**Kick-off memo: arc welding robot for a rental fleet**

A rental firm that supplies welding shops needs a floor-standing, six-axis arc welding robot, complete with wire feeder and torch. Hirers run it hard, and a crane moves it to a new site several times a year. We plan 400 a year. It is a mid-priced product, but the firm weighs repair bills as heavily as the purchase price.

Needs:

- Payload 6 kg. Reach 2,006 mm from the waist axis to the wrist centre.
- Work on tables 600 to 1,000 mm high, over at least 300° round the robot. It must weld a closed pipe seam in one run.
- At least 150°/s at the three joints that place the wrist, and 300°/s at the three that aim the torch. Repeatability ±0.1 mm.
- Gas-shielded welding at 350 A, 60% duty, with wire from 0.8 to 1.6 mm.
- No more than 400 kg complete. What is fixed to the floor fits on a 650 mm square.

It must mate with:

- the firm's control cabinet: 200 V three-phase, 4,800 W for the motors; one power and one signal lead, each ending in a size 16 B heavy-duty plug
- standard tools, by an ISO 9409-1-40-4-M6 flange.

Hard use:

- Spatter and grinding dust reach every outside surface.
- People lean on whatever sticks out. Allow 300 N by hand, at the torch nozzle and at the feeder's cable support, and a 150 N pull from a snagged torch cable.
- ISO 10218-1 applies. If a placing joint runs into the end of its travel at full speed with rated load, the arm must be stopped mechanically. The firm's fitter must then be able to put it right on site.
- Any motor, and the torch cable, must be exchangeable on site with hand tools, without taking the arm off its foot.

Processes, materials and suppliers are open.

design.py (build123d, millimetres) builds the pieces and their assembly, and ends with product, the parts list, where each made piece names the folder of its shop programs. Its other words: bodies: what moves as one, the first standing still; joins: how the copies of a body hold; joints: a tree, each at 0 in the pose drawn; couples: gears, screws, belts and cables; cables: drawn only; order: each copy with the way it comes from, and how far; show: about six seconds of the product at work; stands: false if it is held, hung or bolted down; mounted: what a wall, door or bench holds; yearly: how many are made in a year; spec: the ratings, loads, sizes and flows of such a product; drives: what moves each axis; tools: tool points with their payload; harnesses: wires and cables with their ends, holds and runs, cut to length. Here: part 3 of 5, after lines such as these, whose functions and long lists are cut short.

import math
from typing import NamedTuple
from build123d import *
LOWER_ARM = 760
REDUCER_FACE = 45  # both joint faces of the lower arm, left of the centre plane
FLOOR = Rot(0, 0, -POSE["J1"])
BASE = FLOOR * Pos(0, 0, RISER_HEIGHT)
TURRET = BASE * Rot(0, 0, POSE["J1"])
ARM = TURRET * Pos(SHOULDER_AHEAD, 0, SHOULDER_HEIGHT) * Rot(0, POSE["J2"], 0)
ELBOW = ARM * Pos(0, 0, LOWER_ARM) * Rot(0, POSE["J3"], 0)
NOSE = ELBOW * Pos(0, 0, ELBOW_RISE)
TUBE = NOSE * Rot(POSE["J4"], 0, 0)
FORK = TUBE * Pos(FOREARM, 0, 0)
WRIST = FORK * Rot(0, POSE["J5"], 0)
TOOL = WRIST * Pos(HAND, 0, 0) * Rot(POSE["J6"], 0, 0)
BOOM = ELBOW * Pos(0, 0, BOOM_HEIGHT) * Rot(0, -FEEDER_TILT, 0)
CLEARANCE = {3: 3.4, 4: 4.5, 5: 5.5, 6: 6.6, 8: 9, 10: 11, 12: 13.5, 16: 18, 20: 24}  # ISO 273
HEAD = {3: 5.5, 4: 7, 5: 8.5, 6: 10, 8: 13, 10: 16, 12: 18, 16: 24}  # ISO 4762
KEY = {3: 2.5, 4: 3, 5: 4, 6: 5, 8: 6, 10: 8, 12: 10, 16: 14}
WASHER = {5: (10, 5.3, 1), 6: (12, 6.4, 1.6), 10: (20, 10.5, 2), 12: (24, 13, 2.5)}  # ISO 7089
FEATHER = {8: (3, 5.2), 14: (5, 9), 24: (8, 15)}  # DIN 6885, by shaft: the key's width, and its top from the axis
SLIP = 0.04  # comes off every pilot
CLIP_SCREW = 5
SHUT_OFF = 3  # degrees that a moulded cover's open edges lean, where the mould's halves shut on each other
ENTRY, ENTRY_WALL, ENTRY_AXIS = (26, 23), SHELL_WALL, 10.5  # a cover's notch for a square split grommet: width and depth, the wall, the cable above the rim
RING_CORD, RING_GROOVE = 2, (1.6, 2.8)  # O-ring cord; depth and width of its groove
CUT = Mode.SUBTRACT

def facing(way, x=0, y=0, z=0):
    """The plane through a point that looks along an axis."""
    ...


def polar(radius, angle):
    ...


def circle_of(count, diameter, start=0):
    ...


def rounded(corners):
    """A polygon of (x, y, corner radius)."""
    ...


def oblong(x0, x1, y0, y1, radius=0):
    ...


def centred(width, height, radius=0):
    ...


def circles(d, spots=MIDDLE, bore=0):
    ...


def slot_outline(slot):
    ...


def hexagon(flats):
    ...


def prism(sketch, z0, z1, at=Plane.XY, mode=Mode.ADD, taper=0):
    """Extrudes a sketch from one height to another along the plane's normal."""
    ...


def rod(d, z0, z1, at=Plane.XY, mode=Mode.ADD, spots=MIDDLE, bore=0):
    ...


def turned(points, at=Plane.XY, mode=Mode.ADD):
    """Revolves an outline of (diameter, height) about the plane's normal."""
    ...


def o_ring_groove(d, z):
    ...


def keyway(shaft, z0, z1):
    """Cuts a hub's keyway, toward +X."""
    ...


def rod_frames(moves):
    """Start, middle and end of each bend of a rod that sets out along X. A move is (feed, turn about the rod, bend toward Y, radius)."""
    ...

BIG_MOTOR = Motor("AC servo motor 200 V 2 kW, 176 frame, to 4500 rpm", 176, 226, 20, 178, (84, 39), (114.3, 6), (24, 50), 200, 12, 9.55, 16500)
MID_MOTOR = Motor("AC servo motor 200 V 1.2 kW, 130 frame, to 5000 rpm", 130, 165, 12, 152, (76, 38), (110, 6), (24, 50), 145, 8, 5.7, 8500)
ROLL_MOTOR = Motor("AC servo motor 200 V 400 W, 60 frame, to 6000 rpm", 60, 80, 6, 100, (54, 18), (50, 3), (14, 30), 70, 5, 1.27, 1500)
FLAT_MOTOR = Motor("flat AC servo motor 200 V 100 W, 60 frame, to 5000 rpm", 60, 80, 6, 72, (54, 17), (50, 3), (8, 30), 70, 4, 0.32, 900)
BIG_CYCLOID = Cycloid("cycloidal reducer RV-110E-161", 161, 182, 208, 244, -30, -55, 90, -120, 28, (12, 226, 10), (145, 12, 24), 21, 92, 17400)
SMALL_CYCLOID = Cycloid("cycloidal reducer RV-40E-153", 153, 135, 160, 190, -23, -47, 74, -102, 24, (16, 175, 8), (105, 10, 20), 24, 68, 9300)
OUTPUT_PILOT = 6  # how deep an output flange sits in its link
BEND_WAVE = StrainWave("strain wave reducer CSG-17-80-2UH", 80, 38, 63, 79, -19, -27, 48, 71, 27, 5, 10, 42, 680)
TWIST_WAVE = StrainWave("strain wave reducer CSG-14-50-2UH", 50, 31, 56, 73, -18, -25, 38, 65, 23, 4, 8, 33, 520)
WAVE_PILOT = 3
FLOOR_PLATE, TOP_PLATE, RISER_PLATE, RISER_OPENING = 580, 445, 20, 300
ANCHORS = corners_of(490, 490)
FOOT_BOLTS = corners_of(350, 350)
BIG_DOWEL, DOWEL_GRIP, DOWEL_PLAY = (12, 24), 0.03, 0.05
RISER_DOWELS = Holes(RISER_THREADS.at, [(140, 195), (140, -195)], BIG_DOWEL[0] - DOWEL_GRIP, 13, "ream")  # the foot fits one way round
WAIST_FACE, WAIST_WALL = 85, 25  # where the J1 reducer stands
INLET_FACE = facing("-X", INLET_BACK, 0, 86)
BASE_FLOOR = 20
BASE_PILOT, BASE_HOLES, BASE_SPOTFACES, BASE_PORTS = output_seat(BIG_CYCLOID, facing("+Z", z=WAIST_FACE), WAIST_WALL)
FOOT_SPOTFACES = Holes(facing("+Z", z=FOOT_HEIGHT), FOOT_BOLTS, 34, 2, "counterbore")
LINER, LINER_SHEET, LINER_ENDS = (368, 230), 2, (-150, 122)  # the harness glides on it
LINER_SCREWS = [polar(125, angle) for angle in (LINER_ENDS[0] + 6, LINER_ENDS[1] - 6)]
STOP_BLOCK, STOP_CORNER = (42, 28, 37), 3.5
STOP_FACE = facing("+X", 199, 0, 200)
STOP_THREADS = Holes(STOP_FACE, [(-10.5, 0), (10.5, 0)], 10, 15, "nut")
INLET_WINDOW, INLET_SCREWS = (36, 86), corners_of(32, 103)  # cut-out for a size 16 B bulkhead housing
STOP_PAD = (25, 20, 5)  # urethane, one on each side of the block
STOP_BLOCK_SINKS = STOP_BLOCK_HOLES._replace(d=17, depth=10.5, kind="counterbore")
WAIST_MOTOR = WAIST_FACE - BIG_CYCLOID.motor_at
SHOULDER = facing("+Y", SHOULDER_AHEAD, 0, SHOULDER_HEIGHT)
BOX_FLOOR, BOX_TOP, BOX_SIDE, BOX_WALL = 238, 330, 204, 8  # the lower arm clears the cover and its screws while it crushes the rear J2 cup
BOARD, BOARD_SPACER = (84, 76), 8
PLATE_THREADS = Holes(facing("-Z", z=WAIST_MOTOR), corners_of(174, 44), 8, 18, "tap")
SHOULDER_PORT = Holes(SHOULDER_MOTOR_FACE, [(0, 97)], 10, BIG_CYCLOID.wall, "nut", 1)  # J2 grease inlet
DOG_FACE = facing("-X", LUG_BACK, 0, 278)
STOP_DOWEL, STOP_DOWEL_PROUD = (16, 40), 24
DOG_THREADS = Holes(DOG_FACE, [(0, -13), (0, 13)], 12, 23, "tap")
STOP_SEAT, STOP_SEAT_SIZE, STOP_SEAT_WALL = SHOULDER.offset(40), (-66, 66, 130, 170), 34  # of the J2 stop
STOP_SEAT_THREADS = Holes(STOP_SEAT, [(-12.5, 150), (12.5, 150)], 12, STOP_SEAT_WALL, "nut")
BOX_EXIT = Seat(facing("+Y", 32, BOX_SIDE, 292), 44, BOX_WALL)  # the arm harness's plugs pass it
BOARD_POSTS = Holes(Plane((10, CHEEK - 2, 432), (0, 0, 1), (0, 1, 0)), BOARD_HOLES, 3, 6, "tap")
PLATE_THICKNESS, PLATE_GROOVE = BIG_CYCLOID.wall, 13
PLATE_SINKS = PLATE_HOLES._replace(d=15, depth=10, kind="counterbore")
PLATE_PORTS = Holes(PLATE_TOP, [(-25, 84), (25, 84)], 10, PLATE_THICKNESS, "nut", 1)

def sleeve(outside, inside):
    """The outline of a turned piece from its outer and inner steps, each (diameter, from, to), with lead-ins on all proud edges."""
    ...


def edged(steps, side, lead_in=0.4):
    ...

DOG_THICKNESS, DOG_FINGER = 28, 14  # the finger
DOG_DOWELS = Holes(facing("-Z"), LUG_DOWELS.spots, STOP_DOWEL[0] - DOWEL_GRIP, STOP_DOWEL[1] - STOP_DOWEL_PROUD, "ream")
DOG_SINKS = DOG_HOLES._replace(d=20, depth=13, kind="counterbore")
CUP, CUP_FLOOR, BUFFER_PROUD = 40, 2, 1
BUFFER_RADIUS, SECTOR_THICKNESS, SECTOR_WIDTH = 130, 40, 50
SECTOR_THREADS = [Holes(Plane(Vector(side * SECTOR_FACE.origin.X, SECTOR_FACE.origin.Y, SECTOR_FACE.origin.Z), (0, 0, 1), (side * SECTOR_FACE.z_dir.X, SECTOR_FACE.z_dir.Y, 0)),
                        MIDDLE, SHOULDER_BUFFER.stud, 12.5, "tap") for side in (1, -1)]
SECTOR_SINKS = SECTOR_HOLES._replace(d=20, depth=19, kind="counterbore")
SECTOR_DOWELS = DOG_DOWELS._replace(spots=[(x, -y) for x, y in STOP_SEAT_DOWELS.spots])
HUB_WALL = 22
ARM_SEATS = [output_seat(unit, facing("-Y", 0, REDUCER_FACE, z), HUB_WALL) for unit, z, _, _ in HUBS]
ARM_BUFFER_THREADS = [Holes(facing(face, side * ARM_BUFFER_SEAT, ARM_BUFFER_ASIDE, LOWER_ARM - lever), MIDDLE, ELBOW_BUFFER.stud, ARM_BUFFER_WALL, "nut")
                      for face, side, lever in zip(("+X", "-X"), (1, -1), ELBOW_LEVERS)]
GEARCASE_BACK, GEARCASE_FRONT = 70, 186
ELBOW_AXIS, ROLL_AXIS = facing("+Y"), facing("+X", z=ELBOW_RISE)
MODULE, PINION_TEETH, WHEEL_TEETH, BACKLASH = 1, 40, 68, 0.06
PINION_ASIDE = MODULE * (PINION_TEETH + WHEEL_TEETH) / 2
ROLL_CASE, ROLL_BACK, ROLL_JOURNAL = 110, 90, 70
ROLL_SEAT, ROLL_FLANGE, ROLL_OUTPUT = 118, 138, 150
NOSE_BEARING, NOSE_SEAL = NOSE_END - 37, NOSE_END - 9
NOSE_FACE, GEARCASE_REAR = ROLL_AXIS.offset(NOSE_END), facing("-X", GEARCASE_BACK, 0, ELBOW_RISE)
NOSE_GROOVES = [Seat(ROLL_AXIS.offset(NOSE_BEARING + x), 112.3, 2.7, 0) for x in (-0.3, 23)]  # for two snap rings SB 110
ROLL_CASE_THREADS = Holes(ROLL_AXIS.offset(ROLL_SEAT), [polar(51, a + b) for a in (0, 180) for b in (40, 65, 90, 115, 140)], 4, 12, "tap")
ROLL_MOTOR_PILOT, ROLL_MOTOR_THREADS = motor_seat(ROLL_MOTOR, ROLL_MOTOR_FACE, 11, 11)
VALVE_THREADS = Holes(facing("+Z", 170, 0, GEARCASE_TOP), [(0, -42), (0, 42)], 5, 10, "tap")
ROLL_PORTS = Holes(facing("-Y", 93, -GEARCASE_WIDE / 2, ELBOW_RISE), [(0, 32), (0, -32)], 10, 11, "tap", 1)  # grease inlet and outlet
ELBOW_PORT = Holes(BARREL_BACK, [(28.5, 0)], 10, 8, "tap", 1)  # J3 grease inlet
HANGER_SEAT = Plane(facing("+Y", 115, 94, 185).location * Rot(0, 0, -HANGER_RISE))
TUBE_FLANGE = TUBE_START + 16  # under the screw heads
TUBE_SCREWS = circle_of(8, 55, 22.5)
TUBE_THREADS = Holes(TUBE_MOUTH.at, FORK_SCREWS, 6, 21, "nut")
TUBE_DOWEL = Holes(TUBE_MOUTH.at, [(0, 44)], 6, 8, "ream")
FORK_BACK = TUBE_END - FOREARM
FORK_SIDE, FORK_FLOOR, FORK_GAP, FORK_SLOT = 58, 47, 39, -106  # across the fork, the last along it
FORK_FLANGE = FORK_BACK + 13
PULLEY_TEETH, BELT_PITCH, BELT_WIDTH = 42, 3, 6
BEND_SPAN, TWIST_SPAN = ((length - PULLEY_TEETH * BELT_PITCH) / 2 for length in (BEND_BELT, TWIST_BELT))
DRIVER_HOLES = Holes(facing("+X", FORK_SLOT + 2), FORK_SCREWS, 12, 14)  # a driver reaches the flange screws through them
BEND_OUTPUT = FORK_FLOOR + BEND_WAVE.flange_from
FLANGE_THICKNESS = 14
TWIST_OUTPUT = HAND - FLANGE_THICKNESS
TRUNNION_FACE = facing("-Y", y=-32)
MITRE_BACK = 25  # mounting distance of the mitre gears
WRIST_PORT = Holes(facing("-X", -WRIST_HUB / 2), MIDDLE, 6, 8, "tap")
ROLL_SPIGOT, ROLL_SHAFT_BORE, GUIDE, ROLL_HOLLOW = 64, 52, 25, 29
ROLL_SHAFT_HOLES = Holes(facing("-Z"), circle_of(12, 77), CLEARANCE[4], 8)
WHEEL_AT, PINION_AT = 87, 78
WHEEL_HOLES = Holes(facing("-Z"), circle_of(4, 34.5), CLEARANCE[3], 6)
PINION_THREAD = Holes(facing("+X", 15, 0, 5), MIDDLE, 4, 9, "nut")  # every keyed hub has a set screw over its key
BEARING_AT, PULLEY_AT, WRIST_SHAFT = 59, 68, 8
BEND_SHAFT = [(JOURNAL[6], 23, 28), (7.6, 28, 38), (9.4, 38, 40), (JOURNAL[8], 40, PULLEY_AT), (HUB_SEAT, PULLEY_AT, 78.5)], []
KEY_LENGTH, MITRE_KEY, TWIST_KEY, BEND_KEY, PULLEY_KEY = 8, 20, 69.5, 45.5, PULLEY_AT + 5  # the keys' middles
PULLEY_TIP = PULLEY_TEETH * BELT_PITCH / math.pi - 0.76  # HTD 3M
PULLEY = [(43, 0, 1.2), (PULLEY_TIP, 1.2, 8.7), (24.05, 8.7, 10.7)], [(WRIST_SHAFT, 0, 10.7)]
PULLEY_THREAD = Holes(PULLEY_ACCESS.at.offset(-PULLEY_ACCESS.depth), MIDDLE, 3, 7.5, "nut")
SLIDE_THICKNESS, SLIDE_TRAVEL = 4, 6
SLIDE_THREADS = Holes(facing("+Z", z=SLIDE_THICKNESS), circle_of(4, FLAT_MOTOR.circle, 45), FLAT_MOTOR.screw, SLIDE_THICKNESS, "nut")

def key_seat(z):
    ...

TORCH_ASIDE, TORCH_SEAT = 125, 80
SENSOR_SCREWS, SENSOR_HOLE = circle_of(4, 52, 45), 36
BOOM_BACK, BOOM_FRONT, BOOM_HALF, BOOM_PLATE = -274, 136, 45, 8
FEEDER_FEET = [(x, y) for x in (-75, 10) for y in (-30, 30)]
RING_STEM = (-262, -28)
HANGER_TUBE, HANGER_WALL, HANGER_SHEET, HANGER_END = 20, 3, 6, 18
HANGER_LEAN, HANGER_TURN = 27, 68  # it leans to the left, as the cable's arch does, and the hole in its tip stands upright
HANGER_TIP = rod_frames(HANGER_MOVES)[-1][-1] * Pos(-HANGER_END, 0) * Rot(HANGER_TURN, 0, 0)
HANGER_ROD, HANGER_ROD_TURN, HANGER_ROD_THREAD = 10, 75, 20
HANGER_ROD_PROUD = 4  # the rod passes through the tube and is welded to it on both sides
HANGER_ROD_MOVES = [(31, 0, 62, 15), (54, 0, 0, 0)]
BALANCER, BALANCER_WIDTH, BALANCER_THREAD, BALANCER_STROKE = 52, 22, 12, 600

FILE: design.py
# ---------------------------------------------------------------- bought: servo motors


def motor_sockets(motor):
    """The mouths of the angled power and encoder sockets, each with its width and height."""
    side = motor.frame / 2
    if motor is FLAT_MOTOR:  # on the end cap, so that they stand in the fork's far window
        return [(Plane((8, y, -motor.length - motor.cap[1] - 5.5), (0, 1, 0), (-1, 0, 0)), (14, 12)) for y in (-9, 9)]
    if motor is BIG_MOTOR:
        return [(Plane((x, side + 14.5, -0.66 * motor.length), (1, 0, 0), (0, 0, 1)), (wide, 30)) for x, wide in ((-12, 26), (14, 16))]
    if motor is ROLL_MOTOR:
        return [(Plane((x, side + 10, -84), (1, 0, 0), (0, 0, 1)), (wide, 22)) for x, wide in ((-10, 18), (11, 16))]
    return [(Plane((-6, side + 12, z), (0, 0, 1), (1, 0, 0)), (wide, 26)) for z, wide in ((-84, 22), (-114, 16))]


def socket_blocks(motor):
    for mouth, (wide, high) in motor_sockets(motor):
        prism(centred(wide, high, 1), -14, 0, mouth)


def motor_rooms(motor):
    """Bore, stator and brake from and to, and the places and size of the two bearings."""
    length, width = motor.length, round(0.07 * motor.length)
    return (0.8 * motor.frame, (-0.62 * length, -0.16 * length), (-0.86 * length, -0.68 * length),
            (-width - 1, 2 - length), (round(2.1 * motor.shaft[0]), width))


def motor_frame(motor):
    bore, stator, brake, bearings, (race, width) = motor_rooms(motor)
    screws, half = circle_of(4, motor.circle, 45), motor.frame / 2
    with BuildPart() as frame:
        prism(oblong(-half, half, -half, half), -motor.length, 0)
        turned([(0, -motor.length), (motor.frame * 1.05, -motor.length), (motor.corners, -0.93 * motor.length), (motor.corners, 0), (0, 0)], mode=Mode.INTERSECT)
        with BuildSketch(Plane.XY.offset(-motor.flange)):
            with Locations(*circle_of(4, motor.circle + (40 - 1.2 * HEAD[motor.screw]) * math.sqrt(2), 45)):
                RectangleRounded(40, 40, 0.6 * HEAD[motor.screw])
        extrude(amount=-motor.length, mode=CUT)
        for z in (stator[1], brake[1]):  # seams between the flange, the stack and the brake housing
            prism(oblong(-half - 1, half + 1, -half - 1, half + 1) - oblong(0.8 - half, half - 0.8, 0.8 - half, half - 0.8), z, z + 1, mode=CUT)
        turned(sleeve([(motor.pilot[0] - SLIP, -1, motor.pilot[1])], []))
        if motor.frame > 100:
            o_ring_groove(motor.pilot[0], 2.8)
        if motor is not FLAT_MOTOR:
            socket_blocks(motor)
        rod(bore, brake[0], stator[1], mode=CUT)
        rod(motor.shaft[0] + 1.5, -motor.length, motor.pilot[1], mode=CUT)
        for z in bearings:
            rod(race, z, z + width, mode=CUT)
        rod(CLEARANCE[motor.screw], -motor.flange, 0, mode=CUT, spots=screws)
    return frame.part


def motor_stator(motor):
    bore, (z0, z1), *_ = motor_rooms(motor)
    head = 0.15 * (z1 - z0)
    with BuildPart() as stator:
        rod(bore, z0 + head, z1 - head, bore=0.56 * bore)
        rod(0.9 * bore, z0, z1 - 1, bore=0.62 * bore)
    return stator.part


def motor_rotor(motor):
    bore, (z0, z1), (b0, b1), *_ = motor_rooms(motor)
    d, length = motor.shaft
    with BuildPart() as rotor:
        turned(sleeve([(d + 1, -motor.length - 6, 2), (d - 0.02, 2, length)], []))
        rod(0.56 * bore - 1, z0 + 0.15 * (z1 - z0), z1 - 0.15 * (z1 - z0))
        rod(0.7 * bore, b1 - 5, b1 - 3)  # the brake's friction disc
        prism(oblong(0, FEATHER[d][1], -FEATHER[d][0] / 2, FEATHER[d][0] / 2), 10, length - 1)
        if motor.frame > 100:
            rod(6, length - 16, length, mode=CUT)
    return rotor.part


def motor_brake(motor):
    bore, _, (z0, z1), *_ = motor_rooms(motor)
    with BuildPart() as brake:
        rod(bore, z0, z1, bore=motor.shaft[0] + 4)
        rod(0.7 * bore + 2, z1 - 5.2, z1 - 2.8, mode=CUT)
    return brake.part


def motor_encoder(motor):
    d, length = motor.cap
    with BuildPart() as encoder:
        turned([(0, 0), (d, 0), (d - 4, -length), (0, -length)], Plane.XY.offset(-motor.length))
        fillet(encoder.edges().filter_by(GeomType.CIRCLE).sort_by(Axis.Z)[0], length / 5)
        rod(motor.shaft[0] + 2, -motor.length - 7, -motor.length, mode=CUT)
        if motor is FLAT_MOTOR:
            socket_blocks(motor)
    return encoder.part


def motor_bearing(motor):
    race, width = motor_rooms(motor)[4]
    return ring(race, motor.shaft[0] + 1.06, width)


def ring(outside, bore, width):
    with BuildPart() as plain:
        rod(outside, 0, width, bore=bore)
    return plain.part


# ---------------------------------------------------------------- bought: reducers; output face on z = 0

CRANK_THROW, PLANET_ROOM = 1.3, 14


def cycloid_levels(unit):
    """From the output back: front bearing, the two discs' room, rear bearing; then the bearings' bore and outside."""
    front, width = -PLANET_ROOM - 3, round(unit.length / 7)
    rear = 8 - unit.length + width
    return (front - width, front), (rear + 2, front - width - 2), (rear - width, rear), unit.output - 18, unit.body - 16


def cycloid_case(unit):
    front, _, rear, _, race = cycloid_levels(unit)
    back, lip = 5 - unit.length, -OUTPUT_PILOT - 2
    with BuildPart() as case:
        turned(sleeve([(unit.body - SLIP, back, unit.flange_to), (unit.flange, unit.flange_to, unit.flange_from), (unit.body, unit.flange_from, lip)],
                      [(race, back, rear[1]), (race - 14, rear[1], front[0]), (race, front[0], front[1] + 1), (unit.output + 0.2, front[1] + 1, lip)]))
        o_ring_groove(unit.body, unit.flange_to - 5)
        rod(CLEARANCE[unit.case_screws[2]], unit.flange_to, unit.flange_from, mode=CUT, spots=unit.case_spots)
    return case.part


def crank_spots(unit):
    return circle_of(3, unit.cranks)


def pillar_spots(unit):
    return circle_of(3, 1.15 * unit.cranks, 60)


def cycloid_carrier(unit):
    front, discs, rear, journal, _ = cycloid_levels(unit)
    _, size, depth = unit.output_screws
    with BuildPart() as carrier:
        turned(sleeve([(journal + 8, -unit.length, rear[0]), (journal, rear[0], front[1]), (unit.output - SLIP, front[1], 0)],
                      [(38, -unit.length, discs[1]), (22, discs[1], 0)]))
        rod(unit.body, *discs, mode=CUT)
        rod(0.3 * unit.cranks, *discs, spots=pillar_spots(unit))
        rod(unit.cranks - 16, -PLANET_ROOM, 0, mode=CUT, spots=crank_spots(unit))
        rod(0.2 * unit.cranks, 4 - unit.length, 0, mode=CUT, spots=crank_spots(unit))
        o_ring_groove(unit.output, -2.8)
        rod(size, -depth, 0, mode=CUT, spots=unit.output_spots)
    return carrier.part


def cycloid_disc(unit):
    _, (z0, z1), _, _, race = cycloid_levels(unit)
    with BuildPart() as disc:
        with BuildSketch():
            Circle(race / 2 - 7.4 - CRANK_THROW)
            Circle(20, mode=CUT)
            add(circles(0.3 * unit.cranks, crank_spots(unit)), mode=CUT)
            add(circles(0.3 * unit.cranks + 4, pillar_spots(unit)), mode=CUT)
        extrude(amount=(z1 - z0) / 2 - 1)
    return disc.part


def cycloid_crank(unit):
    """A crankshaft with its two eccentrics and its planet gear."""
    _, (z0, z1), *_ = cycloid_levels(unit)
    with BuildPart() as crank:
        rod(0.2 * unit.cranks, 4 - unit.length, -3)
        rod(0.3 * unit.cranks, z0, (z0 + z1) / 2, spots=[(CRANK_THROW, 0)])
        rod(0.3 * unit.cranks, (z0 + z1) / 2, z1, spots=[(-CRANK_THROW, 0)])
        rod(unit.cranks - 20, 1 - PLANET_ROOM, -4)
    return crank.part


def cycloid_bearing(unit):
    front, _, _, journal, race = cycloid_levels(unit)
    return ring(race, journal + 0.06, front[1] - front[0] - 0.05)


def pinion_screw(unit):
    """The length of the screw that draws the input gear onto the motor shaft, and where its head bears."""
    length = 70 if unit is BIG_CYCLOID else 50
    return length, unit.motor_at + MID_MOTOR.shaft[1] + length - 12


def cycloid_pinion(unit):
    d, length = MID_MOTOR.shaft
    start, end = unit.motor_at + 10, unit.motor_at + length
    with BuildPart() as pinion:
        turned(sleeve([(35, start, end + 6), (19, end + 6, -3)], [(d, start, end), (CLEARANCE[6], end, pinion_screw(unit)[1]), (11, pinion_screw(unit)[1], -3)]))
        keyway(d, start, end)
    return pinion.part


def wave_case(unit):
    back, race = unit.flange_to - WAVE_PILOT, unit.body - 16
    with BuildPart() as case:
        turned(edged([(unit.pilot - SLIP, back, unit.flange_to), (unit.flange, unit.flange_to, unit.flange_from), (unit.body - SLIP, unit.flange_from, -3.5)], 1)
               + [(race + 0.2, -3.5), (race + 0.2, -5), (race + 5.2, -7.5), (race + 0.2, -10), (race + 0.2, -13), (unit.generator + 1.6, -13), (unit.generator + 1.6, back)])
        rod(CLEARANCE[4], unit.flange_to, unit.flange_from, mode=CUT, spots=circle_of(6, unit.case_circle, 30))
    return case.part


def wave_output(unit):
    """Output flange, inner ring of the crossed roller bearing, and flexspline cup."""
    race, floor = unit.body - 16, unit.flange_from + 7.5
    with BuildPart() as output:
        turned([(0, 0), (unit.output - 1, 0), (unit.output - SLIP, -0.5), (unit.output - SLIP, -3.5), (race, -3.5), (race, -5), (race + 5, -7.5), (race, -10),
                (race, floor), (0, floor)])
        rod(unit.generator + 1.2, unit.flange_to + 1, floor, bore=unit.generator + 0.2)
        rod(unit.bore, floor, 0, mode=CUT)
        rod(unit.output_screw, -9, 0, mode=CUT, spots=unit.output_spots)
    return output.part


def wave_generator(unit):
    back, end = unit.flange_to - WAVE_PILOT - (unit is BEND_WAVE), unit.flange_from + 7
    with BuildPart() as generator:
        turned(sleeve([(10, back, unit.flange_to + 1), (unit.generator, unit.flange_to + 1, unit.flange_from), (18, unit.flange_from, end)], [(8, back, end)]))
        keyway(WRIST_SHAFT, back, end)
        rod(3, 0, 10, facing("+X", z=unit.flange_from + 3), CUT)
    return generator.part


def make_roll_reducer_case():
    with BuildPart() as case:
        turned([(40.2, ROLL_SEAT - 12), (ROLL_BACK, ROLL_SEAT - 12), (ROLL_BACK, ROLL_SEAT), (ROLL_CASE - 2, ROLL_SEAT), (ROLL_CASE - SLIP, ROLL_SEAT + 1),
                (ROLL_CASE - SLIP, ROLL_FLANGE), (86.2, ROLL_FLANGE), (86.2, 133), (92.2, 130), (86.2, 127), (86.2, 121), (65.6, 121),
                (65.6, 142), (64.2, 142), (64.2, ROLL_SEAT), (40.2, ROLL_SEAT)])
        rod(CLEARANCE[ROLL_CASE_THREADS.d], ROLL_SEAT, ROLL_FLANGE, mode=CUT, spots=ROLL_CASE_THREADS.spots)
    return case.part


def make_roll_reducer_output():
    with BuildPart() as output:
        turned([(66, 122), (86, 122), (86, 127), (92, 130), (86, 133), (86, ROLL_OUTPUT), (ROLL_SPIGOT, ROLL_OUTPUT), (ROLL_SPIGOT, 146.5), (41, 146.5), (41, 143), (66, 143)])
        rod(4, ROLL_OUTPUT - 10, ROLL_OUTPUT, mode=CUT, spots=ROLL_SHAFT_HOLES.spots)
    return output.part


def make_roll_reducer_input():
    start = WHEEL_AT + WHEEL_HOLES.depth
    with BuildPart() as shaft:
        turned(sleeve([(40 - SLIP, start, 132), (64, 132, 142), (40, 142, 146)], [(ROLL_HOLLOW, start, 146)]))
        rod(3, start, start + 8, mode=CUT, spots=WHEEL_HOLES.spots)
    return shaft.part


MITRE_TEETH, MITRE_MODULE, MITRE_FACE = 20, 1.25, 5.5


def make_mitre_gear():
    """A straight mitre gear with the apex of its cone at the origin."""
    pitch = MITRE_MODULE * MITRE_TEETH / 2
    cone = pitch * math.sqrt(2)
    inner, root = 1 - MITRE_FACE / cone, 1.25 * MITRE_MODULE / math.sqrt(2)
    flank = [(0.92, -1.5), (0.89, -0.6), (0.74, 0), (0.55, 0.5), (0.31, 1)]  # half thickness and height, in modules
    with BuildPart() as gear:
        turned([(8, (pitch + root) * inner), (2 * (pitch - root) * inner, (pitch + root) * inner), (2 * (pitch - root), pitch + root),
                (20, 2 * pitch - 10), (20, MITRE_BACK), (8, MITRE_BACK)])
        tooth = Solid.make_loft([
            Plane((pitch * f, 0, pitch * f), (0, -1, 0), (1, 0, 1))
            * Wire.make_polygon([(s * x * MITRE_MODULE * f, y * MITRE_MODULE * f) for s in (1, -1) for x, y in flank[::s]])
            for f in (inner + 0.01, 0.99)])
        with PolarLocations(0, MITRE_TEETH):
            add(tooth)
        keyway(WRIST_SHAFT, 0, MITRE_BACK)
        rod(3, 0, 11, facing("+X", z=MITRE_KEY), CUT)
    return gear.part


def belt(span):
    with BuildPart() as band:
        with BuildSketch():
            with Locations((-span / 2, 0)):
                SlotCenterToCenter(span, PULLEY_TIP + 2.5)
                SlotCenterToCenter(span, PULLEY_TIP + 0.04, mode=CUT)
        extrude(amount=BELT_WIDTH)
    return band.part


# ---------------------------------------------------------------- bought: wire feeder, about the boom's top

FEEDER_BACK, FEEDER_FRONT, FEEDER_FOOT, FEEDER_SILL, FEEDER_TOP, FEEDER_NEAR = -95, 72, 20, 54, 186, -62
WIRE_LINE = facing("+X", 0, -25, 124)
ROLL_SPOTS = [(x, WIRE_LINE.origin.Z + z) for x in (-38, 18) for z in (-20.3, 20.3)]
FEEDER_BOOT_END = 278
FEEDER_MOTOR, FEEDER_SOCKET = facing("+Y", -10, 0, 104), facing("+X", 62, 40, 72)
FEEDER_MOTOR_SCREWS = [(-26, 30), (26, 30), (0, -40)]
FEEDER_LATCH = (52, 72)
VALVE_SOCKET, VALVE_INLET, VALVE_OUTLET = facing("-Y", 0, -26, 41), facing("+Y", 0, 37, 18), facing("+Z", -4, 24, 33)


def make_feeder_frame():
    side = [(FEEDER_BACK, FEEDER_FOOT, 4), (34, FEEDER_FOOT, 8), (FEEDER_FRONT, FEEDER_SILL - 4, 4), (FEEDER_FRONT, FEEDER_TOP, 8), (FEEDER_BACK, FEEDER_TOP, 8)]
    with BuildPart() as frame:
        prism(rounded(side), -8, -FEEDER_NEAR, facing("-Y"))
        prism(oblong(FEEDER_BACK - 1, FEEDER_FRONT + 1, FEEDER_SILL, 200), 4, 80, facing("-Y"), CUT)
        prism(oblong(FEEDER_BACK + 4, 28, 0, 44, 4), FEEDER_FOOT, FEEDER_FOOT + 12)
        rod(10, 0, 34, facing("-Y"), spots=ROLL_SPOTS)
        for x in (FEEDER_BACK + 8, FEEDER_FRONT - 26):
            prism(oblong(-10, 22, -12, 12, 3), x, x + 18, WIRE_LINE)
        rod(12, 0, -FEEDER_NEAR - 3, facing("-Y"), spots=[FEEDER_LATCH])
        rod(5, 47, -FEEDER_NEAR, facing("-Y"), CUT, [FEEDER_LATCH])
        rod(12, -120, 120, WIRE_LINE, CUT)
        rod(CLEARANCE[5], -4, 8, FEEDER_MOTOR, CUT, FEEDER_MOTOR_SCREWS)
        rod(6, FEEDER_FOOT, FEEDER_FOOT + 10, mode=CUT, spots=FEEDER_FEET)
    return frame.part


def make_feeder_cover():
    with BuildPart() as cover:
        prism(oblong(FEEDER_BACK, FEEDER_FRONT, FEEDER_SILL - 20, FEEDER_TOP, 8), 4, -FEEDER_NEAR, facing("-Y"))
        fillet(cover.edges().group_by(Axis.Y)[0], 6)
        prism(oblong(FEEDER_BACK + 3, FEEDER_FRONT - 3, 0, FEEDER_TOP - 3, 6), 0, -FEEDER_NEAR - 3, facing("-Y"), CUT)
        split(bisect_by=Plane.XY.offset(FEEDER_SILL))
        rod(21, -120, 120, WIRE_LINE, CUT)
        prism(oblong(0, 30, -10.5, 10.5), -120, 120, WIRE_LINE, CUT)
        rod(CLEARANCE[5], 50, 70, facing("-Y"), CUT, [FEEDER_LATCH])
    return cover.part


def make_feed_roll():
    with BuildPart() as roll:
        turned([(10, -6), (40, -6), (40, -0.8), (38.8, 0), (40, 0.8), (40, 6), (22, 6), (20, 14), (10, 14)])
    return roll.part


def make_feeder_motor():
    with BuildPart() as motor:
        turned([(0, 8), (96, 8), (96, 22), (124, 24), (124, 56), (112, 62), (50, 62), (48, 78), (0, 78)], FEEDER_MOTOR)
        prism(oblong(-9, 9, -8, 8, 2), -36, 0, FEEDER_SOCKET)
        rod(5, 8, 19, FEEDER_MOTOR, CUT, FEEDER_MOTOR_SCREWS)
    return motor.part


def make_feeder_inlet():
    with BuildPart() as inlet:
        turned([(3, FEEDER_BACK - 42), (12, FEEDER_BACK - 42), (16, FEEDER_BACK - 34), (16, FEEDER_BACK + 8),
                (12, FEEDER_BACK + 8), (12, FEEDER_BACK + 24), (6, FEEDER_BACK + 40), (3, FEEDER_BACK + 40)], WIRE_LINE)
    return inlet.part


GAS_INLET = facing("-Z", 116, WIRE_LINE.origin.Y, WIRE_LINE.origin.Z - 30)
WELD_STUD, LUG_WAY, LUG_PALM = facing("+Y", 116, -3, WIRE_LINE.origin.Z), 68, 3
SENSOR_SOCKET = facing("-Z", 88, WIRE_LINE.origin.Y, WIRE_LINE.origin.Z - 20)


def make_feeder_outlet():
    """The central connector that takes wire, welding current, gas and, on two insulated pins, the shock sensor's pair into the torch cable."""
    with BuildPart() as outlet:
        turned([(3, FEEDER_FRONT - 38), (6, FEEDER_FRONT - 38), (12, FEEDER_FRONT - 24), (12, FEEDER_FRONT - 8), (20, FEEDER_FRONT - 8),
                (20, 102), (32, 104), (32, 134), (20, 134), (20, 148), (3, 148)], WIRE_LINE)
        prism(hexagon(12), -20, 0, GAS_INLET)
        rod(11, -12, 0, SENSOR_SOCKET)
        turned([(0, -12), (22, -12), (22, 0), (10, 0), (10, 19), (0, 19)], WELD_STUD)
    return outlet.part


def make_feeder_housing():
    """The insulating shell of the central connector."""
    with BuildPart() as housing:
        turned([(20, FEEDER_FRONT + 0.5), (26, FEEDER_FRONT + 0.5), (26, 98), (38, 101), (38, 134), (32, 134), (32, 104), (20, 102)], WIRE_LINE)
        rod(28, -7, -1, WELD_STUD, bore=22)
        rod(32, 104, 134, WIRE_LINE, CUT)
        rod(22, -14, 0, WELD_STUD, CUT)
        rod(14.5, -20, 0, GAS_INLET, CUT)
        rod(11.5, -14, 0, SENSOR_SOCKET, CUT)
    return housing.part


def make_terminal_cap():
    """A rubber hood over stud, nut and cable lug."""
    with BuildPart() as cap:
        turned([(0, -3), (34, -3), (34, 19), (28, 23), (0, 23)])
        prism(oblong(0, 40, -14, 14), -3, 20)
        rod(27, -3, 20, mode=CUT)
        prism(oblong(0, 40, -11.5, 11.5), -3, 17.5, mode=CUT)
    return cap.part


def make_feeder_boot():
    with BuildPart() as boot:
        turned([(3, 150), (20, 150), (20, 134), (36, 134), (36, 150), (47, 154), (47, 186), (35, 256), (38, 258),
                (38, FEEDER_BOOT_END - 4), (30, FEEDER_BOOT_END), (3, FEEDER_BOOT_END)], WIRE_LINE)
    return boot.part


def make_gas_valve():
    with BuildPart() as valve:
        prism(oblong(-14, 14, -50, 50, 5), 0, 3)
        prism(oblong(-14, 14, -26, 32, 3), 3, 26)
        turned([(0, 26), (30, 26), (30, 56), (12, 58), (12, 64), (0, 64)])
        prism(oblong(-7, 7, -7, 7, 1), -16, 0, VALVE_SOCKET)
        prism(hexagon(12) - circles(5), -7, 0, VALVE_OUTLET)
        prism(hexagon(12) - circles(5), -5, 0, VALVE_INLET)
        rod(CLEARANCE[5], 0, 3, mode=CUT, spots=VALVE_THREADS.spots)
    return valve.part


# ---------------------------------------------------------------- bought: torch; its seat on z = 0, the wire toward +Z

SENSOR_LENGTH, NUT_END, NECK_STRAIGHT, NECK_RADIUS, NECK_BEND, NECK_TAIL = 118, 166, 66, 70, 45, 30
NOZZLE_LENGTH, BOOT_LENGTH = 66, 120
# The sensor's sprung seat lets the neck tip, and opens the stop chain, at about 50 N on the nozzle: 23 N m at the J6 bearing, which is allowed 41
SENSOR_RELEASE, SENSOR_TILT = 12, 10  # N m, degrees
NECK_END = Plane((0, -NECK_RADIUS * (1 - math.cos(math.radians(NECK_BEND))), NUT_END + NECK_STRAIGHT + NECK_RADIUS * math.sin(math.radians(NECK_BEND))),
                 (1, 0, 0), (0, *polar(1, 90 + NECK_BEND)))
NOZZLE_AT = NECK_END.offset(NECK_TAIL)


def make_shock_sensor():
    with BuildPart() as sensor:
        turned([(8, 0), (64, 0), (76, 14), (76, 44), (73, 45), (76, 46), (76, 66), (46, SENSOR_LENGTH - 6), (40, SENSOR_LENGTH), (8, SENSOR_LENGTH)])
        prism(rounded([(-20, 10, 2), (-50, 14, 8), (-54, 58, 10), (-20, 84, 2)]), -16, 16, Plane(Rot(0, 0, 145) * facing("-Y").location))
        rod(6, 0, 12, mode=CUT, spots=SENSOR_SCREWS)
    return sensor.part


def make_torch_nut():
    with BuildPart() as nut:
        turned([(8, SENSOR_LENGTH), (32, SENSOR_LENGTH), (32, SENSOR_LENGTH + 18), (24, SENSOR_LENGTH + 22), (24, NUT_END), (8, NUT_END)])
        prism(hexagon(27) - circles(20), NUT_END - 20, NUT_END - 4)
    return nut.part


def make_torch_neck():
    with BuildPart() as neck:
        with BuildLine() as path:
            stem = Line((0, 0, NUT_END), (0, 0, NUT_END + NECK_STRAIGHT))
            TangentArc(stem @ 1, NECK_END.origin, tangent=(0, 0, 1))
            Line(NECK_END.origin, NOZZLE_AT.origin)
        sweep(Plane.XY.offset(NUT_END) * circles(17, bore=8), path.wire())
    return neck.part


def make_gas_nozzle():
    with BuildPart() as nozzle:
        turned([(12, 0), (24, 0), (24, NOZZLE_LENGTH - 22), (18, NOZZLE_LENGTH), (15, NOZZLE_LENGTH), (20, NOZZLE_LENGTH - 22), (20, 12), (12, 12)])
    return nozzle.part


def make_contact_tip():
    """Gas diffuser and tip."""
    with BuildPart() as tip:
        turned([(1.3, 0), (12, 0), (12, 34), (8, 36), (8, NOZZLE_LENGTH - 4), (5, NOZZLE_LENGTH + 2), (1.3, NOZZLE_LENGTH + 2)])
    return tip.part


def make_torch_boot():
    with BuildPart() as boot:
        turned([(8, 0), (35, 0), (35, -70), (29, -BOOT_LENGTH), (8, -BOOT_LENGTH)])
    return boot.part


# ---------------------------------------------------------------- bought: standard parts


def make_screw(size, length):
    with BuildPart() as screw:
        edge = size / 10
        turned([(0, -length), (size - 2 * edge, -length), (size, edge - length), (size, 0), (HEAD[size], 0), (HEAD[size], size - edge),
                (HEAD[size] - 2 * edge, size), (0, size)])
        prism(hexagon(KEY[size]), 0.45 * size, size, mode=CUT)
    return screw.part


def make_sems_screw(size, length):
    """The washer stands on z = 0."""
    outside, _, thickness = WASHER[size]
    with BuildPart() as screw:
        rod(outside, 0, thickness)
        with Locations((0, 0, thickness)):
            add(make_screw(size, length))
    return screw.part


def make_set_screw(size, length):
    with BuildPart() as screw:
        rod(size, -length, 0)
        prism(hexagon(size / 2), -0.4 * length, 0, mode=CUT)
    return screw.part


def make_nut(size, flats, height):
    with BuildPart() as nut:
        prism(hexagon(flats) - circles(size), 0, height)
        turned([(0, 0), (flats, 0), (flats + 1.7 * height, height / 2), (flats, height), (0, height)], mode=Mode.INTERSECT)
    return nut.part


def make_pin(d, length):
    with BuildPart() as pin:
        turned(sleeve([(d, 0, length)], []))
    return pin.part


def make_spacer(size, flats, length, stud):
    """A hexagon post with a stud below and a thread in its top."""
    with BuildPart() as post:
        prism(hexagon(flats), 0, length)
        rod(size, -stud, 0)
        rod(size, length - 2 * size, length, mode=CUT)
    return post.part


def make_o_ring(seat):
    with BuildPart() as seal:
        Torus(seat / 2 - RING_GROOVE[0] + RING_CORD / 2, RING_CORD / 2)
    return seal.part


def make_key():
    seat = key_seat(0)
    with BuildPart() as key:
        prism(slot_outline(seat), -seat.depth, seat.width - seat.depth, seat.at)
    return key.part


def make_stop_pad():
    with BuildPart() as pad:
        prism(centred(*STOP_PAD[:2], 2), 0, STOP_PAD[2])
    return pad.part


def lip_seal(shaft, bore, w=10):
    with BuildPart() as seal:
        turned([(bore, 0), (bore, w), (shaft + 0.3 * w, w), (shaft - 0.2, 0.3 * w), (shaft + 0.2 * w, 0.1 * w), (shaft + 0.6 * w, 0.7 * w),
                (bore - 0.4 * w, 0.7 * w), (bore - 0.4 * w, 0)])
    return seal.part


def make_nose_seal():
    return lip_seal(ROLL_JOURNAL, ROLL_CASE, 8)


def make_guide_seal():
    return lip_seal(GUIDE, ROLL_SHAFT_BORE)


def make_snap_ring():
    with BuildPart() as snap:
        rod(NOSE_GROOVES[0].d, 0, 2.5, bore=105)
        prism(oblong(40, 60, -7, 7), 0, 2.5, mode=CUT)
    return snap.part


def make_grease_nipple():
    with BuildPart() as nipple:
        turned([(0, -6), (10, -6), (10, 8), (16, 9), (16, 10.5), (14, 11.5), (0, 11.5)])
        prism(hexagon(17), 0, 4.5)
    return nipple.part


def make_entry_grommet(bore):
    """A square split grommet: a cover's notch slides into its groove and squeezes it onto the harness."""
    half, high, inside, lip = ENTRY[0] / 2 + 0.3, ENTRY[1] + 0.5, -ENTRY_WALL - 0.7, 1.8
    with BuildPart() as grommet:
        with BuildSketch(facing("+X", inside)):
            Trapezoid(2 * half, high, 90 - SHUT_OFF, align=(Align.CENTER, Align.MIN))
        extrude(amount=-inside)
        for x in (inside - lip, 0):
            prism(oblong(x, x + lip, -half - lip, half + lip), 0, high + lip)
        rod(bore, -10, 10, facing("+X", z=ENTRY_AXIS), CUT)
    return grommet.part


def make_buffer(size):
    """A key reaches the socket in its stud through a hole in the urethane."""
    d, height, stud, *_ = size
    length, hole, socket = stud + CUP_FLOOR, 7, 5
    with BuildPart() as buffer:
        turned([(0, -length), (stud, -length), (stud, 0), (d, 0), (d - 1, height - 2), (d - 5, height), (hole, height), (hole, 2), (0, 2)])
        prism(hexagon(socket), -4, 2, mode=CUT)
    return buffer.part


def make_blanking_plug():
    with BuildPart() as plug:
        turned([(0, -6), (11, -6), (12.2, -5), (12.2, 0), (0, 0)])
    return plug.part


def make_tube_plug():
    bore = HANGER_TUBE - 2 * HANGER_WALL
    with BuildPart() as plug:
        turned([(0, -7), (bore - 1, -7), (bore + 0.5, -6), (bore + 0.5, 0), (HANGER_TUBE, 0), (HANGER_TUBE - 2, 2), (0, 2)])
    return plug.part


def make_grommet(hole, bore, sheet, lip=8):
    with BuildPart() as grommet:
        turned([(bore + 3, -3), (hole + lip, -3), (hole + lip, 0), (hole, 0), (hole, sheet), (hole + 8, sheet), (hole + 8, sheet + 3), (bore + 3, sheet + 3), (bore, sheet / 2)])
    return grommet.part


CLIP_BAND, CLIP_TAB = 2.5, 3


def clip_eye(bore):
    return Vector(bore / 2 + 12, 0, bore / 2 + CLIP_BAND)


def make_clip(bore):
    """A rubber-lined P-clip; its screw stands on the origin."""
    eye = clip_eye(bore)
    with BuildPart() as clip:
        prism(oblong(-6, eye.X, -6, 6), 0, CLIP_TAB)
        rod(bore + 2 * CLIP_BAND - 0.02, -6, 6, facing("+Y", *eye))
        rod(bore, -9, 9, facing("+Y", *eye), CUT)
        rod(CLEARANCE[CLIP_SCREW], 0, CLIP_TAB, mode=CUT)
    return clip.part


def make_bulkhead_socket():
    with BuildPart() as socket:
        prism(oblong(-22, 22, -57, 57, 4), 0, 4)
        prism(oblong(-21, 21, -46, 46, 5), 4, 28)
        prism(oblong(-17.5, 17.5, -42.5, 42.5, 3), 14, 28, mode=CUT)
        prism(oblong(-17, 17, -42, 42, 3), -10, 0)
        rod(CLEARANCE[4], 0, 4, mode=CUT, spots=INLET_SCREWS)
    return socket.part


# ---------------------------------------------------------------- places, bodies and order of assembly

PLACES, BODIES, JOINS = {}, {"frame": []}, []


def spot(frame, x=0, y=0, z=0):
    return [round(v, 3) for v in (frame * Pos(x, y, z)).position]


def way(frame, x=0, y=0, z=1):
    return [round(v, 6) for v in ((frame * Pos(x, y, z)).position - frame.position).normalized()]


def fit(piece, body, *places):
    """Books copies of a piece on a body, and gives their names."""
    booked = PLACES.setdefault(piece, [])
    names = [f"{piece}-{len(booked) + k + 1}" for k in range(len(places))]
    booked += places
    BODIES.setdefault(body, []).extend(names)
    return names


def placed(piece, shape):
    return [place * shape for place in PLACES[piece]]


def step(names, along=None, travel=0):
    """A step of the order: the copies come in against the Z of a frame, or along it if travel is negative."""
    return {"put": names, "from": way(along, z=travel), "travel": abs(travel)} if along else {"put": names}


def put(piece, body, place, travel=0):
    return step(fit(piece, body, place), place if travel else None, travel)


def group(name, steps, along, travel):
    return [{"group": name, "steps": steps}, step([f"@{name}"], along, travel)]


def over(frame, holes, lift=0):
    return [frame * holes.at.location * Pos(x, y, lift) for x, y in holes.spots]


def screws(size, length, body, places, beyond=2):
    return step(fit(f"Screw M{size}x{length}", body, *places), places[0], length + beyond)

def bolted(frame, threads, grip, length, body):
    """Screws that clamp so much onto a face with tapped holes."""
    return screws(threads.d, length, body, over(frame, threads, grip))


def washered(size, length, body, places):
    """Screws with captive hardened washers."""
    return step(fit(f"Sems screw M{size}x{length}", body, *places), places[0], length + 2)


def dowels(frame, holes, body, host):
    places = over(frame, holes, -BIG_DOWEL[1] / 2)
    pins = step(fit("Large dowel", body, *places), places[0], 15)
    JOINS.extend([name, host, "press"] for name in pins["put"])
    return pins


def dowelled(piece, seat, holes):
    """A stop takes its two dowels on the bench, and goes onto the turret with them."""
    stop = put(piece, "turret", seat)
    pins = step(fit("Stop dowel", "turret", *over(seat, holes, -holes.depth)), seat, -20)
    JOINS.extend([name, stop["put"][0], "press"] for name in pins["put"])
    return group(piece.lower(), [stop, pins], seat, STOP_DOWEL_PROUD + 6)


def buffered(joint, body, seat):
    """A crush cup, and the buffer that screws it down, with medium thread locker."""
    return [put(f"{joint} crush cup", body, seat, 12), put(f"{joint} buffer", body, seat * Pos(0, 0, CUP_FLOOR), 55)]


def key(body, shaft, z, host):
    """A parallel key, tapped into its seat."""
    keyed = step(fit("Key", body, shaft * Pos(0, 0, z)), shaft * facing("+X").location, 6)
    JOINS.append([keyed["put"][0], host, "press"])
    return keyed


def set_screw(body, shaft, z, d=WRIST_SHAFT, size=3, length=4):
    place = shaft * facing("+X", FEATHER[d][1] + length, 0, z).location
    return put(f"Set screw M{size}x{length}", body, place, 20)


def o_ring(seat, body, place):
    return {"put": fit(f"O-ring {round(seat - 2 * RING_GROOVE[0])}", body, place), "in_place": "opened"}


def bearing(number, place, travel, shaft, inner, outer):
    """A bearing is pressed onto its shaft. inner, outer: the bodies of its rings."""
    rings = fit(f"Bearing {number} inner", inner, place) + fit(f"Bearing {number} outer", outer, place)
    JOINS.append([rings[0], shaft, "press"])
    return step(rings, place, travel)


MOTORS = {"Shoulder motor": BIG_MOTOR, "Main motor": MID_MOTOR, "Roll motor": ROLL_MOTOR, "Wrist motor": FLAT_MOTOR}
CYCLOIDS = {"Large reducer": BIG_CYCLOID, "Elbow reducer": SMALL_CYCLOID}
WAVES = {"Bend reducer": BEND_WAVE, "Twist reducer": TWIST_WAVE}


def servo(kind, body, rotor, place):
    names = [fit(f"{kind} {part}", body, place)[0] for part in ("frame", "stator", "brake", "encoder")]
    names += fit(f"{kind} bearing", body, *[place * Pos(0, 0, z) for z in motor_rooms(MOTORS[kind])[3]])
    return step(names + fit(f"{kind} rotor", rotor, place))


def cycloid(kind, axis, case_body, carrier_body, case, carrier):
    """A reducer with its O-rings goes onto its seat and is screwed down."""
    unit = CYCLOIDS[kind]
    front, (z0, z1), rear, *_ = cycloid_levels(unit)
    names = fit(f"{kind} case", case_body, case) + fit(f"{kind} bearing", case_body, *[case * Pos(0, 0, z[0]) for z in (front, (rear[0] + 0.05,))])
    names += fit(f"{kind} carrier", carrier_body, carrier) + fit(f"{kind} crank", carrier_body, *[carrier * Pos(*xy) for xy in crank_spots(unit)])
    names += fit(f"{kind} disc", carrier_body, carrier * Pos(CRANK_THROW, 0, z0), carrier * Pos(-CRANK_THROW, 0, (z0 + z1) / 2 + 1))
    seals = [o_ring(unit.body, case_body, case * Pos(0, 0, unit.flange_to - 5)), o_ring(unit.output, carrier_body, carrier * Pos(0, 0, -2.8))]
    size = unit.case_screws[2]
    return [*group(f"{axis} reducer", [step(names), *seals], case, 150),
            screws(size, 45 if size == 10 else 40, case_body, [case * Pos(x, y, unit.flange_from) for x, y in unit.case_spots])]


def main_drive(kind, reducer, axis, body, case, length, travel=190):
    """A motor takes its input gear and O-ring on the bench, and goes into the reducer."""
    motor, unit, rotor = MOTORS[kind], CYCLOIDS[reducer], f"{axis} rotor"
    place = case * Pos(0, 0, unit.motor_at) * Rot(0, 0, SOCKET_SIDE[axis])
    pinion = place * Pos(0, 0, -unit.motor_at)
    bench = [servo(kind, body, rotor, place), put(f"{reducer} input gear", rotor, pinion, 50),
             screws(6, pinion_screw(unit)[0], rotor, [pinion * Pos(0, 0, pinion_screw(unit)[1])]), o_ring(motor.pilot[0], body, place * Pos(0, 0, 2.8))]
    return [*group(f"{axis} motor", bench, place, -travel),
            screws(motor.screw, length, body, [place * Pos(x, y, -motor.flange) * FLIP for x, y in circle_of(4, motor.circle, 45)])]


def grease_plugs(body, places):
    return step(fit("Grease plug", body, *places), places[0], 12)


def pulley(axis, body, shaft, z):
    """A motor's pulley with its pressed-on rim."""
    place = shaft * Pos(0, 0, z)
    bench = [put("Pulley", body, place), put("Pulley rim", body, place * Pos(0, 0, PULLEY[0][2][1]), 5)]
    JOINS.append([bench[1]["put"][0], bench[0]["put"][0], "press"])
    return [*group(f"{axis} pulley", bench, place, 20), set_screw(body, place, PULLEY_THREAD.at.origin.Z)]


CLIPS, EARTHS = {}, {}


def earth_screw(name, body, seat):
    """A screw with room for a ring terminal under its lock washer; the wire leaves along the seat's X."""
    screw = put("Earth screw", body, seat * Pos(0, 0, 1), 12)
    EARTHS[name] = {"on": screw["put"][0], "by": "ring M5", "at": spot(seat), "out": way(seat, 1, 0, 0), "row": way(seat), "after": screw["put"][0]}
    return screw


def clip(name, bore, body, seat, turn, length):
    """A P-clip goes round the laid harness and is screwed down; turn points its eye about the screw."""
    place = seat * Rot(0, 0, turn)
    steps = [put(f"Clip {bore}", body, place, 20), screws(CLIP_SCREW, length, body, [place * Pos(0, 0, CLIP_TAB)])]
    CLIPS[name] = {"by": steps[0]["put"][0], "at": spot(place, *clip_eye(bore)), "along": way(place, 0, 1, 0), "after": steps[1]["put"][0]}
    return steps


def entry(name, bore, body, place):
    """A square split grommet is closed round the laid harness, where the cover's notch will take it."""
    grommet = put(f"Entry grommet {bore}", body, place, 30)
    CLIPS[name] = {"by": grommet["put"][0], "at": spot(place, -ENTRY_WALL / 2, 0, ENTRY_AXIS), "along": way(place, 1, 0, 0), "after": grommet["put"][0]}
    return grommet


FLIP = Rot(180, 0, 0)
SOCKET_SIDE = {"J1": 180, "J2": 0, "J3": 90}  # how each main motor is clocked
J1_CASE, J1_CARRIER = (frame * facing("-Z", z=WAIST_FACE).location for frame in (TURRET, BASE))
J2_CASE = TURRET * SHOULDER.offset(REDUCER_FACE).location
J3_CASE = ELBOW * ELBOW_AXIS.offset(REDUCER_FACE).location
J2_CARRIER, J3_CARRIER = (ARM * facing("+Y", 0, REDUCER_FACE, z).location for z in (0, LOWER_ARM))
J4_CASE, J4_OUTPUT = (frame * facing("+X").location for frame in (NOSE, TUBE))
J4_MOTOR = J4_CASE * Pos(-PINION_ASIDE, 0, GEARCASE_BACK)
J4_INPUT = J4_CASE * Rot(0, 0, 180 / WHEEL_TEETH)
SNAP_SEATS = [ELBOW * groove.at.offset(-groove.depth).location for groove in NOSE_GROOVES]
J5_CASE, J5_OUTPUT = (frame * facing("-Y", y=BEND_OUTPUT).location for frame in (FORK, WRIST))
J5_SHAFT = FORK * facing("+Y").location
J5_MOTOR = J5_SHAFT * Pos(-BEND_SPAN, 0, FORK_FLOOR)
J6_CASE = WRIST * facing("+X", TWIST_OUTPUT).location
J6_OUTPUT = TOOL * facing("+X", -FLANGE_THICKNESS).location
J6_SHAFT = WRIST * facing("+X").location * Rot(0, 0, 180 / MITRE_TEETH)
CROSS_SHAFT, RIGHT_SIDE = (frame * facing("-Y").location for frame in (WRIST, FORK))
J6_MOTOR = RIGHT_SIDE * Pos(-TWIST_SPAN, 0, FORK_FLOOR)
TOOL_FACE = TOOL * facing("+X").location
TORCH = TOOL_FACE * Pos(0, TORCH_ASIDE, TORCH_SEAT)
WAIST_PLATE = TURRET * Pos(0, 0, WAIST_MOTOR - PLATE_THICKNESS)
INLET = BASE * INLET_FACE.location
HOOD = ELBOW * GEARCASE_REAR.location
TRUNNION_SEAT, BEND_CAP_SEAT = WRIST * TRUNNION_FACE.location, J5_SHAFT * Pos(0, 0, BEND_OUTPUT - BEND_WAVE.flange_to)
BOX_OUTLET = TURRET * BOX_EXIT.at.offset(-BOX_WALL).location
BOARD_SEAT = TURRET * BOARD_POSTS.at.offset(BOARD_SPACER).location
VALVE = ELBOW * VALVE_THREADS.at.location
BLOCK_SEAT, SECTOR_SEAT = BASE * STOP_FACE.location, TURRET * STOP_SEAT.location
STUD = BOOM * WELD_STUD.location * Rot(0, 0, LUG_WAY)
HANGER = ELBOW * HANGER_SEAT.location * Pos(-30, 0, HANGER_SHEET + HANGER_TUBE / 2) * Rot(HANGER_LEAN, 0, 0)
ROD_SEAT = HANGER * HANGER_TIP
ROD = ROD_SEAT * Plane((0, 0, HANGER_TUBE / 2 + HANGER_ROD_PROUD), (0, 0, -1), (*polar(1, HANGER_ROD_TURN), 0)).location
BALANCER_SEAT = ROD * rod_frames(HANGER_ROD_MOVES)[-1][-1] * facing("+X", -BALANCER_THREAD).location * Rot(0, 0, 155)
BOOM_SEAT, STEM = BOOM * Pos(0, 0, -BOOM_PLATE), BOOM * Pos(*RING_STEM)

riser_steps = [
    put("Floor plate", "frame", FLOOR),
    put("Column", "frame", FLOOR * Pos(0, 0, RISER_PLATE), 30),
    put("Top plate", "frame", BASE * Pos(0, 0, -RISER_PLATE), 30),
    *[step(fit(piece, "frame", *[FLOOR * Pos(x, y, z) for x, y in ANCHORS]), FLOOR, 80)
      for piece, z in (("Anchor stud", 0), ("Washer M20", RISER_PLATE), ("Nut M20", RISER_PLATE + 3))],
]
JOINS += [["Column-1", "Floor plate-1", "weld"], ["Column-1", "Top plate-1", "weld"]]  # MAG fillet welds all round

waist_steps = [
    dowels(BASE * Pos(0, 0, -RISER_PLATE), RISER_DOWELS, "frame", "Top plate-1"),
    *group("waist", [
        put("Turret", "turret", TURRET),
        *group("J1 drive", [
            put("Waist motor plate", "turret", WAIST_PLATE),
            o_ring(BIG_CYCLOID.body, "turret", WAIST_PLATE * Pos(0, 0, PLATE_GROOVE)),
            grease_plugs("turret", over(WAIST_PLATE, PLATE_PORTS)),
            *main_drive("Main motor", "Large reducer", "J1", "turret", J1_CASE, 25),
        ], TURRET, -280),
        step(fit("Sealing ring", "turret", *over(TURRET, PLATE_THREADS, PLATE_THICKNESS - PLATE_SINKS.depth)), TURRET, -15),
        bolted(TURRET, PLATE_THREADS, PLATE_THICKNESS - PLATE_SINKS.depth + 1, 35, "turret"),
        *cycloid("Large reducer", "J1", "turret", "frame", J1_CASE, J1_CARRIER),
        *group("base", [put("Base", "frame", BASE), put("Base liner", "frame", BASE * Pos(0, 0, BASE_FLOOR), 220),
                        screws(5, 10, "frame", [BASE * Pos(x, y, BASE_FLOOR + LINER_SHEET) for x, y in LINER_SCREWS])], BASE, -260),
        screws(12, 45, "frame", over(BASE, BASE_SPOTFACES, -2)),
        grease_plugs("frame", [place * FLIP for place in over(BASE, BASE_PORTS, -WAIST_WALL)]),
    ], BASE, 40),
    *[{"put": fit(piece, "frame", place), "path": [[0, 0, 50], [200 * v for v in way(BASE, *corner, 0)]]}
      for piece, lift in (("Washer M16", -2), ("Screw M16x45", 1)) for corner, place in zip(FOOT_BOLTS, over(BASE, FOOT_SPOTFACES, lift))],
    put("Stop block", "frame", BLOCK_SEAT, 20),
    bolted(BASE, STOP_THREADS, STOP_BLOCK[2] - STOP_BLOCK_SINKS.depth, 40, "frame"),
    *[put("Stop pad", "frame", BLOCK_SEAT * Rot(0, 90 * side, 0) * Pos(-side * (STOP_BLOCK[2] - STOP_PAD[0] / 2), 0, STOP_BLOCK[0] / 2), 10) for side in (1, -1)],
    *dowelled("Stop dog", TURRET * DOG_FACE.location, DOG_DOWELS),
    bolted(TURRET, DOG_THREADS, DOG_THICKNESS - DOG_SINKS.depth, 35, "turret"),
]
JOINS += [["Waist motor plate-1", "Turret-1", "press"], ["Stop pad-1", "Stop block-1", "glue"], ["Stop pad-2", "Stop block-1", "glue"]]

shoulder_steps = [
    *cycloid("Large reducer", "J2", "turret", "lower arm", J2_CASE, J2_CARRIER),
    *dowelled("Shoulder stop", SECTOR_SEAT, SECTOR_DOWELS),
    bolted(TURRET, STOP_SEAT_THREADS, SECTOR_THICKNESS - SECTOR_SINKS.depth, 45, "turret"),
    *[item for thread in SECTOR_THREADS for item in buffered("Shoulder", "turret", SECTOR_SEAT * thread.at.location)],
    step(fit("Lower arm", "lower arm", ARM), J2_CARRIER, 30),
    washered(12, 45, "lower arm", over(ARM, ARM_SEATS[0][2], -2)),
    grease_plugs("lower arm", [place * FLIP for place in over(ARM, ARM_SEATS[0][3], -HUB_WALL)]),
    *main_drive("Shoulder motor", "Large reducer", "J2", "turret", J2_CASE, 35),
    grease_plugs("turret", over(TURRET, SHOULDER_PORT)),
    *[item for thread in ARM_BUFFER_THREADS for item in buffered("Elbow", "lower arm", ARM * thread.at.location)],
]

elbow_steps = [
    *group("elbow", [
        put("Elbow housing", "elbow", ELBOW),
        *cycloid("Elbow reducer", "J3", "elbow", "lower arm", J3_CASE, J3_CARRIER),
        *group("J4 reducer", [
            step(fit("Roll reducer case", "elbow", J4_CASE) + fit("Roll reducer output", "forearm", J4_OUTPUT) + fit("Roll reducer input", "J4 input", J4_INPUT)),
            put("Roll wheel", "J4 input", J4_INPUT * Pos(0, 0, WHEEL_AT), -15),
            screws(3, 12, "J4 input", over(J4_INPUT * Pos(0, 0, WHEEL_AT), WHEEL_HOLES)),
        ], J4_CASE, 130),
        bolted(ELBOW, ROLL_CASE_THREADS, ROLL_FLANGE - ROLL_SEAT, 30, "elbow"),
        put("Guide tube", "elbow", J4_CASE * Pos(0, 0, GEARCASE_BACK), -100),
        *group("roll shaft", [put("Roll shaft", "forearm", J4_OUTPUT * Pos(0, 0, ROLL_OUTPUT)),
                              put("Guide seal", "forearm", J4_OUTPUT * Pos(0, 0, ROLL_OUTPUT - 2), -15)], J4_OUTPUT, 60),
        screws(4, 16, "forearm", [J4_OUTPUT * Pos(x, y, ROLL_OUTPUT + ROLL_SHAFT_HOLES.depth) for x, y in ROLL_SHAFT_HOLES.spots]),
        put("Snap ring", "elbow", SNAP_SEATS[0], 50),
        bearing(6014, J4_CASE * Pos(0, 0, NOSE_BEARING), 50, "Roll shaft-1", "forearm", "elbow"),
        put("Snap ring", "elbow", SNAP_SEATS[1], 30),
        put("Nose seal", "elbow", J4_CASE * Pos(0, 0, NOSE_SEAL), 30),
    ], J3_CASE, -60),
    washered(10, 40, "lower arm", over(ARM, ARM_SEATS[1][2], -2)),
    grease_plugs("lower arm", [place * FLIP for place in over(ARM, ARM_SEATS[1][3], -HUB_WALL)]),
    *main_drive("Main motor", "Elbow reducer", "J3", "elbow", J3_CASE, 25),
    *group("J4 motor", [
        servo("Roll motor", "elbow", "J4 rotor", J4_MOTOR),
        put("Roll pinion", "J4 rotor", J4_MOTOR * Pos(0, 0, PINION_AT - GEARCASE_BACK), 30),
        set_screw("J4 rotor", J4_MOTOR, PINION_AT - GEARCASE_BACK + PINION_THREAD.at.origin.Z, ROLL_MOTOR.shaft[0], 4, 6),
    ], J4_MOTOR, -60),
    bolted(ELBOW, ROLL_MOTOR_THREADS, ROLL_MOTOR.flange, 16, "elbow"),
    grease_plugs("elbow", over(ELBOW, ROLL_PORTS, -1)),
    put("Grease nipple", "elbow", over(ELBOW, ELBOW_PORT)[0], 12),
]
JOINS += [["Guide tube-1", "Elbow housing-1", "press"], ["Nose seal-1", "Elbow housing-1", "press"], ["Guide seal-1", "Roll shaft-1", "press"]]

forearm_steps = [
    step(fit("Forearm tube", "forearm", TUBE), J4_OUTPUT, 20),
    washered(6, 30, "forearm", [J4_OUTPUT * Pos(x, y, TUBE_FLANGE) for x, y in TUBE_SCREWS]),
    put("Dowel", "forearm", over(TUBE, TUBE_DOWEL, -7)[0], 12),
    step(fit("Wrist fork", "forearm", FORK), J4_OUTPUT, 20),
    washered(6, 30, "forearm", over(TUBE, TUBE_THREADS, FORK_FLANGE - FORK_BACK)),
    step(fit("Blanking plug", "forearm", *over(FORK, DRIVER_HOLES, -3)), J4_OUTPUT, 12),
]
JOINS += [["Dowel-1", "Forearm tube-1", "press"]]
JOINS += [[name, "Wrist fork-1", "press"] for name in forearm_steps[-1]["put"]]


def wrist_drive(axis, place, side, span):
    """A wrist motor on its slide, and the belt that it tensions."""
    bench = [servo("Wrist motor", "forearm", f"{axis} rotor", place), put("Motor slide", "forearm", place, 35),
             screws(4, 10, "forearm", [place * Pos(x, y, -FLAT_MOTOR.flange) * FLIP for x, y in SLIDE_THREADS.spots]),
             *pulley(f"{axis} motor", f"{axis} rotor", place, PULLEY_AT - FORK_FLOOR)]
    return [*group(f"{axis} motor", bench, place, 110), bolted(FORK, side.slide_threads, SLIDE_THICKNESS, 12, "forearm"),
            {"put": fit(f"{axis} belt", "forearm", place * Pos(span, 0, PULLEY_AT - FORK_FLOOR + 2)), "in_place": "wound"}]


wrist_steps = [
    *group("wrist body", [put("Wrist body", "wrist", WRIST), put("Set screw M6x6", "wrist", over(WRIST, WRIST_PORT, -0.5)[0], 10),
                          bearing(686, J5_SHAFT * Pos(0, 0, BEND_SHAFT[0][0][1]), 20, "Bend shaft-1", "J5 input", "wrist")], J4_OUTPUT, 110),
    *group("J5 reducer", [
        step(fit("Bend reducer case", "forearm", J5_CASE) + fit("Bend reducer output", "wrist", J5_OUTPUT)),
        *group("J5 input", [
            put("Bend shaft", "J5 input", J5_SHAFT),
            key("J5 input", J5_SHAFT, BEND_KEY, "Bend shaft-1"),
            put("Bend reducer generator", "J5 input", J5_CASE, -45),
            set_screw("J5 input", J5_CASE, BEND_WAVE.flange_from + 3),
        ], J5_SHAFT, 40),
    ], J5_SHAFT, 50),
